Subject: Crimp-top autosampler vials, 1.5 mL

Hello,

We supply chromatography laboratories and want our own crimp-top vial for liquid and gas autosamplers. Customers fill it, crimp on a cap, run it once and normally throw it away. We expect to sell 20 million a year, supplied open and without caps. We need to buy at 4 euro cents each or less, packed in bulk.

It must work with what the laboratories already own. Tray holes are 12.0 to 12.5 mm across, and the needles are set for vials 32 mm high, give or take 0.5 mm. The 11 mm aluminium caps measure 10.9 to 11.2 mm inside and 5.8 mm deep, with a 5.5 mm needle hole and a 1 mm septum. Crimpers are set for a flange 3.6 mm high, measured from the rim to the neck, and should leave the septum squeezed by 10 to 30%. Their jaws need a neck of 8.6 mm or less over a length of 3 mm. They clamp rim and flange together with up to 150 N. The needle then pushes down with up to 10 N.

For small samples, customers drop in a micro insert 6 mm across and 31 mm long. It must stand on the floor and stay below the rim.

The working fill is 1.5 mL, with air left above it. People must be able to see the liquid and judge 0.5, 1.0 and 1.5 mL to within 10%. An empty vial should stay standing on a surface tilted by 10°.

Samples are in water, methanol, ethanol or acetonitrile, and nothing from the vial may show up in the results. Warm solvent can raise the pressure under the cap to 1 bar above the room's. Some laboratories first rinse the vials and autoclave them open at 121 °C.

Please tell us what you propose.

Regards,
Purchasing, laboratory consumables

## Design

**What the neighbours leave free**

Tray, cap, crimper and insert fix most of the outline. What remains is the material, the way from a wide body to a narrow neck, the wall, the floor and the form of the flange. Three loads matter: 150 N clamping the flange between rim and underside, 1 bar inside, and 10 N from the needle. The clamping force closes within the flange, so the body does not carry it.

**A clear material that adds nothing to the sample**

Polypropylene would be cheap and survives the autoclave, but it is hazy, and solvents can draw additives out of it. Soda-lime glass is clear and cheap, but gives up more alkali to water, above all in the autoclave. I choose clear borosilicate glass 3.3.

**Tube or mould**

At 20 million a year, both moulding and forming from tube are open. A mould leaves a seam across the rim and flange, just where the cap must seal, and a blown wall varies in thickness, which spoils volume marks. Drawn tube has neither fault. It also serves the 4 cent aim: the tube is already the body, and only its ends need work in the flame. So the body keeps the tube's size, 11.6 mm across with a 0.9 mm wall.

**Fitting 1.5 mL under a narrow neck**

The simplest vial would carry the mouth's bore straight to the floor. At 6.2 mm across and 31 mm deep it holds only 0.94 mL, so the body must be wider than the neck.

With 9.8 mm inside, the section is 75.4 mm² and each 0.5 mL takes 6.6 mm of height. The 1.5 mL mark lies 20.8 mm above the bench, and the straight wall ends at 21.9 mm. A 1.2 mm wall would lift that mark to 23.5 mm, into the shoulder.

The shoulder slopes at 45°. A steeper one, at 60°, would end the straight wall at about 21.1 mm. A tube at the small end of its ±0.2 mm allowance puts the 1.5 mL level at 21.7 mm, so the steeper shoulder loses. The outer radius of 2.2 mm and the inner one of 1.3 mm keep the wall at 0.9 mm round the bend.

**A flange for a crimper that is already set**

The flange is 10.8 mm across, +0/-0.2 mm, and the forming rollers are set to 10.7 mm. The cap then has 0.1 to 0.6 mm of play. The upper edge has a 0.6 mm radius to lead the cap on.

The rim keeps a flat ring 1.2 mm wide, from 7.2 to 9.6 mm across, for the septum. A 0.5 mm radius at the mouth leads in needle and insert.

The underside slopes at 15°, so the skirt folds through 75° instead of 90° to lie against it. With the septum resting on the rim, the skirt reaches 4.8 mm down. The flange's straight side ends 2.8 mm down, which leaves 2.0 mm to fold round the lower edge.

The septum's squeeze depends on flange height. A crimper set for 0.2 mm squeezes a 1 mm septum by 10 to 30% only if the 3.6 mm height holds to ±0.1 mm. No tolerance on the vial is closer.

The neck is 8.5 ±0.1 mm across and straight for 3.6 mm, which gives the jaws their room. The clamping force meets the rim and the underside on rings 0.55 mm apart in radius, which tries to roll the flange. That moment is 150 × 0.55 / 2π = 13 N mm. Over a section modulus of 2.3 × 3.3² / 6 = 4.2 mm³ it gives 3 MPa at the middle of the ring and 3 × 4.25 / 3.1 = 4 MPa at the bore, against a usual working limit of about 7 MPa in tension for annealed borosilicate.

**A floor squeezed from both sides**

A round floor would gather the last of the sample, but neither vial nor insert would stand on it. A conical well would do the same at the price of another forming step, and the insert already serves small samples. The cost aim settles it: the floor is flat inside.

The insert wants a thin floor and the pressure a thick one. The inside floor lies 0.95 mm above the bench. At a length of 32 ±0.5 mm, the shortest vial would leave a 31 mm insert 0.45 mm proud of the rim, and customers may drop an insert into any vial. So the length is 32.25 ±0.25 mm, still within the needles' limits but with half the room for forming. The shortest vial then has 32 - 0.95 = 31.05 mm of depth, only 0.05 mm to spare, so every vial's depth is gauged too, to 31.3 ±0.25 mm. Underneath, a 0.15 mm dish brings the centre down to 0.8 mm of glass. At 1 bar, taken as a freely supported disc, the centre sees 1.2 × 0.1 × 4.9² / 0.8² = 4.5 MPa. At 0.6 mm it would see 8 MPa, over the limit. The length and depth gauges alone don't prevent that: a vial 32.0 mm long and 31.55 mm deep passes both with 32 - 31.55 - 0.15 = 0.3 mm of glass. So inspection must also reject any vial whose length exceeds its depth by less than 0.8 mm, which keeps 0.65 mm at the centre under a dish of the drawn depth.

The dish leaves a standing ring from 8.6 to 9.6 mm across, so a slight bulge in the middle cannot make the vial rock. The 1 mm heel radius leads the vial into its tray hole.

**Marks that leave the glass whole**

Cut or etched lines would weaken the wall. Three lines of enamel, 0.3 mm wide and 0.02 mm thick, are printed on the straight wall and fired. They are placed from the inside section. The 0.9 mm radius in the floor's corner takes up about 5 µL, or 1% of the lowest mark.

**From tube to packed vial**

The bought materials are drawn tube and enamel. The spinning tube end is heated and rolled in to make the shoulder. Rollers gather glass against a mandrel for neck and flange, so the bore is straight and the mandrel can pull out. The rim is fire-polished, which avoids a grinding step. The vial is parted in the flame, and its floor is closed and flattened. It is then annealed, screen-printed, fired, inspected and packed.

There is nothing to assemble. The user adds insert if needed, sample and cap from above, then crimps.

**Check against the brief**

- **Tray holes:** met. The largest body, with its print, is 11.82 mm in a 12.0 mm hole.
- **Height 32 ±0.5 mm:** met. The drawing's limits, 32.0 and 32.5 mm, are gauged at inspection.
- **Cap fit:** met, with 0.1 to 0.6 mm of play.
- **Jaw room:** met. The neck is 8.6 mm at most, and straight for 3.6 mm.
- **Septum squeeze, 10 to 30%:** to be tested. Ordinary glass forming holds about ±0.25 mm, which could leave a septum loose. The ±0.1 mm rests on the rollers and on gauging each vial.
- **Clamping, 150 N:** met, at about 4 MPa.
- **Needle, 10 N:** met. The wall stands 0.8 mm outside the standing ring, which bends the floor with at most 6 × 10 × 0.8 / (2π × 4.55 × 0.8²) = 2.6 MPa.
- **Micro insert:** met. It passes the smallest bore, 6.1 mm, and stands 0.3 mm below the rim of a nominal vial. At the least depth that the gauge lets through, 31.05 mm, it is still 0.05 mm below.
- **Working fill:** met. The brim volume is about 1.95 mL.
- **Reading within 10%:** to be tested. The tube's tolerance and the floor's corner radius together use about 5% at the lowest mark, which leaves 0.3 mm for wall thickness, floor height and print position together. The smallest tube misses this if its vial is 32.5 mm long and 31.05 mm deep: both gauges pass it, with the floor at 1.45 mm, 0.5 mm too high. So inspection must also reject floors that are too thick, at a limit to be worked out from the wall and print tolerances before release.
- **Standing at 10°:** met. The centre of mass is about 16.4 mm up and the ring's edge 4.8 mm out, so it tips at about 16°.
- **Pressure, 1 bar:** met by the glass at the drawn floor thickness, with 4.5 MPa; the limit is reached at 0.64 mm. The thickness that forming really gives and the crimped seal are to be tested.
- **Solvents and clean results:** the glass suits them; traces are to be tested on first samples.
- **Autoclave at 121 °C:** met by the glass; the print is to be tested.
- **Price, 4 cents:** not costed. Stock tube, a plain floor, a fire-polished rim and one print serve it, but gauging every vial adds to it. A maker's quote that includes the gauging must settle it before release.

One trade-off remains. A needle that stops 2 mm above the flat floor leaves 2 × 75.4 - 5 = 146 µL behind.

design.py (build123d, millimetres) builds the pieces and their assembly, and ends with product, the parts list, where each made piece names the folder of its shop programs. Its other words: bodies: what moves as one, the first standing still; order: each copy with the way it comes from, and how far; yearly: how many are made in a year; spec: the ratings, loads, sizes and flows of such a product; tolerances: datums, sizes and fits that matter, by piece.

FILE: design.py
"""Crimp-neck glass autosampler vial, 1.5 mL."""
from math import pi, radians, tan

from build123d import *


# Body: vial 12x32, for tray holes of 12.0 to 12.5
BODY_D = 11.6
HEIGHT = 32.25  # 32 at least, to keep a 31 mm insert below the rim
HEIGHT_TOL = 0.25  # 32.5 at most, for the needles
WALL = 0.9  # as the tube is drawn
HEEL_R = 1
FLOOR = 0.95  # height of the flat inside floor
FLOOR_R = 0.9  # inside corner of the floor
DISH_DEPTH = 0.15  # hollow that leaves a standing ring
DISH_D = 8.6

# Shoulder
SHOULDER_Z = 22.8  # where its slope meets the wall
SHOULDER_ANGLE = 45
SHOULDER_R = 2.2
NECK_ROOT_R = 1

# Finish: crimp 11 neck (ND11), for 11 mm aluminium caps
FLANGE_D = 10.8
FLANGE_FIT = [-0.2, 0]  # leaves 0.1 of play in the smallest cap
FLANGE_H = 3.6
FLANGE_H_TOL = 0.1  # keeps a 1 mm septum squeezed by 10 to 30% under a set crimper
NECK_D = 8.5  # 8.6 at most, for the crimper's jaws
BORE_D = 6.2  # passes a 6 mm micro insert
MOUTH_R = 0.5  # lead-in for needle and insert
UNDERSIDE_ANGLE = 15  # the cap's skirt is folded against this slope
FLANGE_EDGE_R = 0.6
UNDER_FLANGE_R = 0.4

MARK_ML = (0.5, 1.0, 1.5)
MARK_AZIMUTH = 30
MARK_ARC = 30
MARK_WIDTH = 0.3
ENAMEL = 0.02  # thickness of the print

# Weight in the hand
EMPTY_N = 0.025
FILLED_N = 0.04  # with 1.5 mL of water

INSIDE_D = BODY_D - 2 * WALL
SHOULDER_SLOPE = tan(radians(SHOULDER_ANGLE))
NECK_Z = SHOULDER_Z + (BODY_D - NECK_D) / 2 * SHOULDER_SLOPE
FLANGE_Z = HEIGHT - FLANGE_H
FLANGE_EDGE_Z = FLANGE_Z + (FLANGE_D - NECK_D) / 2 * tan(radians(UNDERSIDE_ANGLE))
FLANGE_MID_Z = HEIGHT - FLANGE_H / 2
LIP = [(FLANGE_D + BORE_D) / 4, 0, HEIGHT]  # middle of the sealing face
UNDERSIDE = [(FLANGE_D + NECK_D) / 4, 0, (FLANGE_Z + FLANGE_EDGE_Z) / 2]  # middle of the face that the skirt grips
INNER_SHOULDER_Z = SHOULDER_Z - WALL * tan(radians(45 - SHOULDER_ANGLE / 2))
BORE_Z = INNER_SHOULDER_Z + (INSIDE_D - BORE_D) / 2 * SHOULDER_SLOPE
MARK_Z = [FLOOR + 1000 * ml / (pi * INSIDE_D**2 / 4) for ml in MARK_ML]

# Corners of the half section, from the floor to the lip: radius, height, rounding
OUTSIDE = [
    (DISH_D / 2, 0, 0),
    (BODY_D / 2, 0, HEEL_R),
    (BODY_D / 2, SHOULDER_Z, SHOULDER_R),
    (NECK_D / 2, NECK_Z, NECK_ROOT_R),
    (NECK_D / 2, FLANGE_Z, UNDER_FLANGE_R),
    (FLANGE_D / 2, FLANGE_EDGE_Z, FLANGE_EDGE_R),
    (FLANGE_D / 2, HEIGHT, FLANGE_EDGE_R),
]
INSIDE = [
    (0, FLOOR, 0),
    (INSIDE_D / 2, FLOOR, FLOOR_R),
    (INSIDE_D / 2, INNER_SHOULDER_Z, SHOULDER_R - WALL),
    (BORE_D / 2, BORE_Z, NECK_ROOT_R + WALL),
    (BORE_D / 2, HEIGHT, MOUTH_R),
]


def make_vial():
    with BuildPart() as vial:
        # Wall, shoulder, neck and flange
        with BuildSketch(Plane.XZ) as section:
            with BuildLine():
                Polyline(*[(r, z) for r, z, _ in OUTSIDE + INSIDE[::-1]], (0, DISH_DEPTH))
                TangentArc((0, DISH_DEPTH), (DISH_D / 2, 0), tangent=(1, 0))
            make_face()
            for r, z, rounding in OUTSIDE + INSIDE:
                if rounding:
                    fillet(section.vertices().sort_by_distance((r, z))[0], rounding)
        revolve(axis=Axis.Z)

        # Filling marks, standing on the glass
        with BuildSketch(Plane.XZ.rotated((0, 0, MARK_AZIMUTH - MARK_ARC / 2))):
            with Locations(*[(BODY_D / 2, z) for z in MARK_Z]):
                Rectangle(2 * ENAMEL, MARK_WIDTH)
        revolve(axis=Axis.Z, revolution_arc=MARK_ARC)
    return vial.part


if __name__ == "__main__":
    assembly = Compound(children=[
        Location((0, 0, 0)) * make_vial(),  # Vial-1
    ])

product = {
    "name": "Crimp-neck glass autosampler vial 1.5 mL",
    "yearly": 20_000_000,
    "pieces": {"Vial": {"folder": "vial", "material": "borosilicate glass 3.3", "finish": "clear"}},
    "bodies": {"vial": ["Vial-1"]},
    "order": [{"put": ["Vial-1"]}],
    "tolerances": {"Vial": {
        "datums": [LIP, [-BODY_D / 2, 0, HEIGHT / 2]],
        "features": [
            {"at": [-BODY_D / 2, 0, HEIGHT / 2], "size": [-0.2, 0.2]},  # tray hole
            {"at": [FLANGE_D / 2, 0, FLANGE_MID_Z], "size": FLANGE_FIT},  # cap
            {"at": UNDERSIDE, "place": FLANGE_H_TOL},  # flange height from the lip: septum's squeeze
            {"at": [BORE_D / 2, 0, FLANGE_MID_Z], "size": [-0.1, 0.1]},  # insert
            {"at": [NECK_D / 2, 0, (NECK_Z + FLANGE_Z) / 2], "size": [-0.1, 0.1]},  # crimper's jaws
            {"at": [(DISH_D + BODY_D) / 4 - HEEL_R / 2, 0, 0], "place": HEIGHT_TOL},  # standing ring: needle depth
            {"at": [INSIDE_D / 4, 0, FLOOR], "place": 0.25},  # inside depth from the lip: insert below the rim
        ]}},
    "spec": {
        "size": [BODY_D, BODY_D, HEIGHT],
        "grams": 2.5,
        "mates": [["Vial-1", "vial 12x32"], ["Vial-1", "crimp 11 neck"]],
        "wetted": ["Vial-1"],
        "meets": ["water", "methanol", "acetonitrile", "ethanol", "autoclave"],
        "range_c": [-40, 200],  # autoclaved open; capped, only as warm as 1 bar over allows
        "loads": [
            {"on": "Vial-1", "newtons": 150, "way": [0, 0, -1], "at": LIP},
            {"in": "Vial-1", "bar": 1},  # warm solvent under the cap
        ],
        # Tip, cap, septum, crimper and tray are sold apart and not drawn
        "acts": [
            {"act": "lift", "mate": "bench", "from": 0, "to": 40, "grip": "Vial-1", "at": [0, 0, HEIGHT / 2],
             "by": ["weight"], "curve": [[0, EMPTY_N], [40, EMPTY_N]], "source": "worked"},
            {"act": "fill through the mouth", "mate": "pipette tip", "from": 0, "to": 15, "hold": "Vial-1", "at": [0, 0, HEIGHT],
             "by": ["nothing, the tip clears the bore"], "curve": [[0, 0], [15, 0]], "source": "worked"},
            {"act": "set cap on flange", "mate": "crimp 11 cap", "from": 0, "to": 4.8, "hold": "Vial-1", "at": LIP,
             "by": ["septum landing on the lip"], "curve": [[0, 0], [4.6, 0.1], [4.8, 0.5]], "source": "estimated"},
            # Travel and force are the hand's on the tool, placed at the lip
            {"act": "crimp, at the tool's handles", "mate": "11 mm hand crimper", "from": 0, "to": 40, "hold": "Vial-1", "at": LIP,
             "by": ["tool's spring", "septum squeezed on the lip", "skirt folding under the flange"],
             "curve": [[0, 5], [25, 15], [32, 60], [40, 100]], "source": "estimated"},
            # Degrees and N mm: the crimped cap must not turn
            {"act": "twist check", "mate": "crimp 11 cap", "from": 0, "to": 2, "hold": "Vial-1", "at": [0, 0, FLANGE_MID_Z],
             "by": ["septum's friction on the lip"], "curve": [[0, 0], [2, 50]], "source": "estimated"},
            {"act": "tube into hole", "mate": "vial 12x32 hole", "from": 20, "to": 0, "grip": "Vial-1", "at": [0, 0, FLANGE_MID_Z],
             "by": ["weight"], "curve": [[20, -FILLED_N], [0, -FILLED_N]], "source": "worked"},
            {"act": "tube from hole", "mate": "vial 12x32 hole", "from": 0, "to": 20, "grip": "Vial-1", "at": [0, 0, FLANGE_MID_Z],
             "by": ["weight"], "curve": [[0, FILLED_N], [20, FILLED_N]], "source": "worked"},
        ],
    },
}
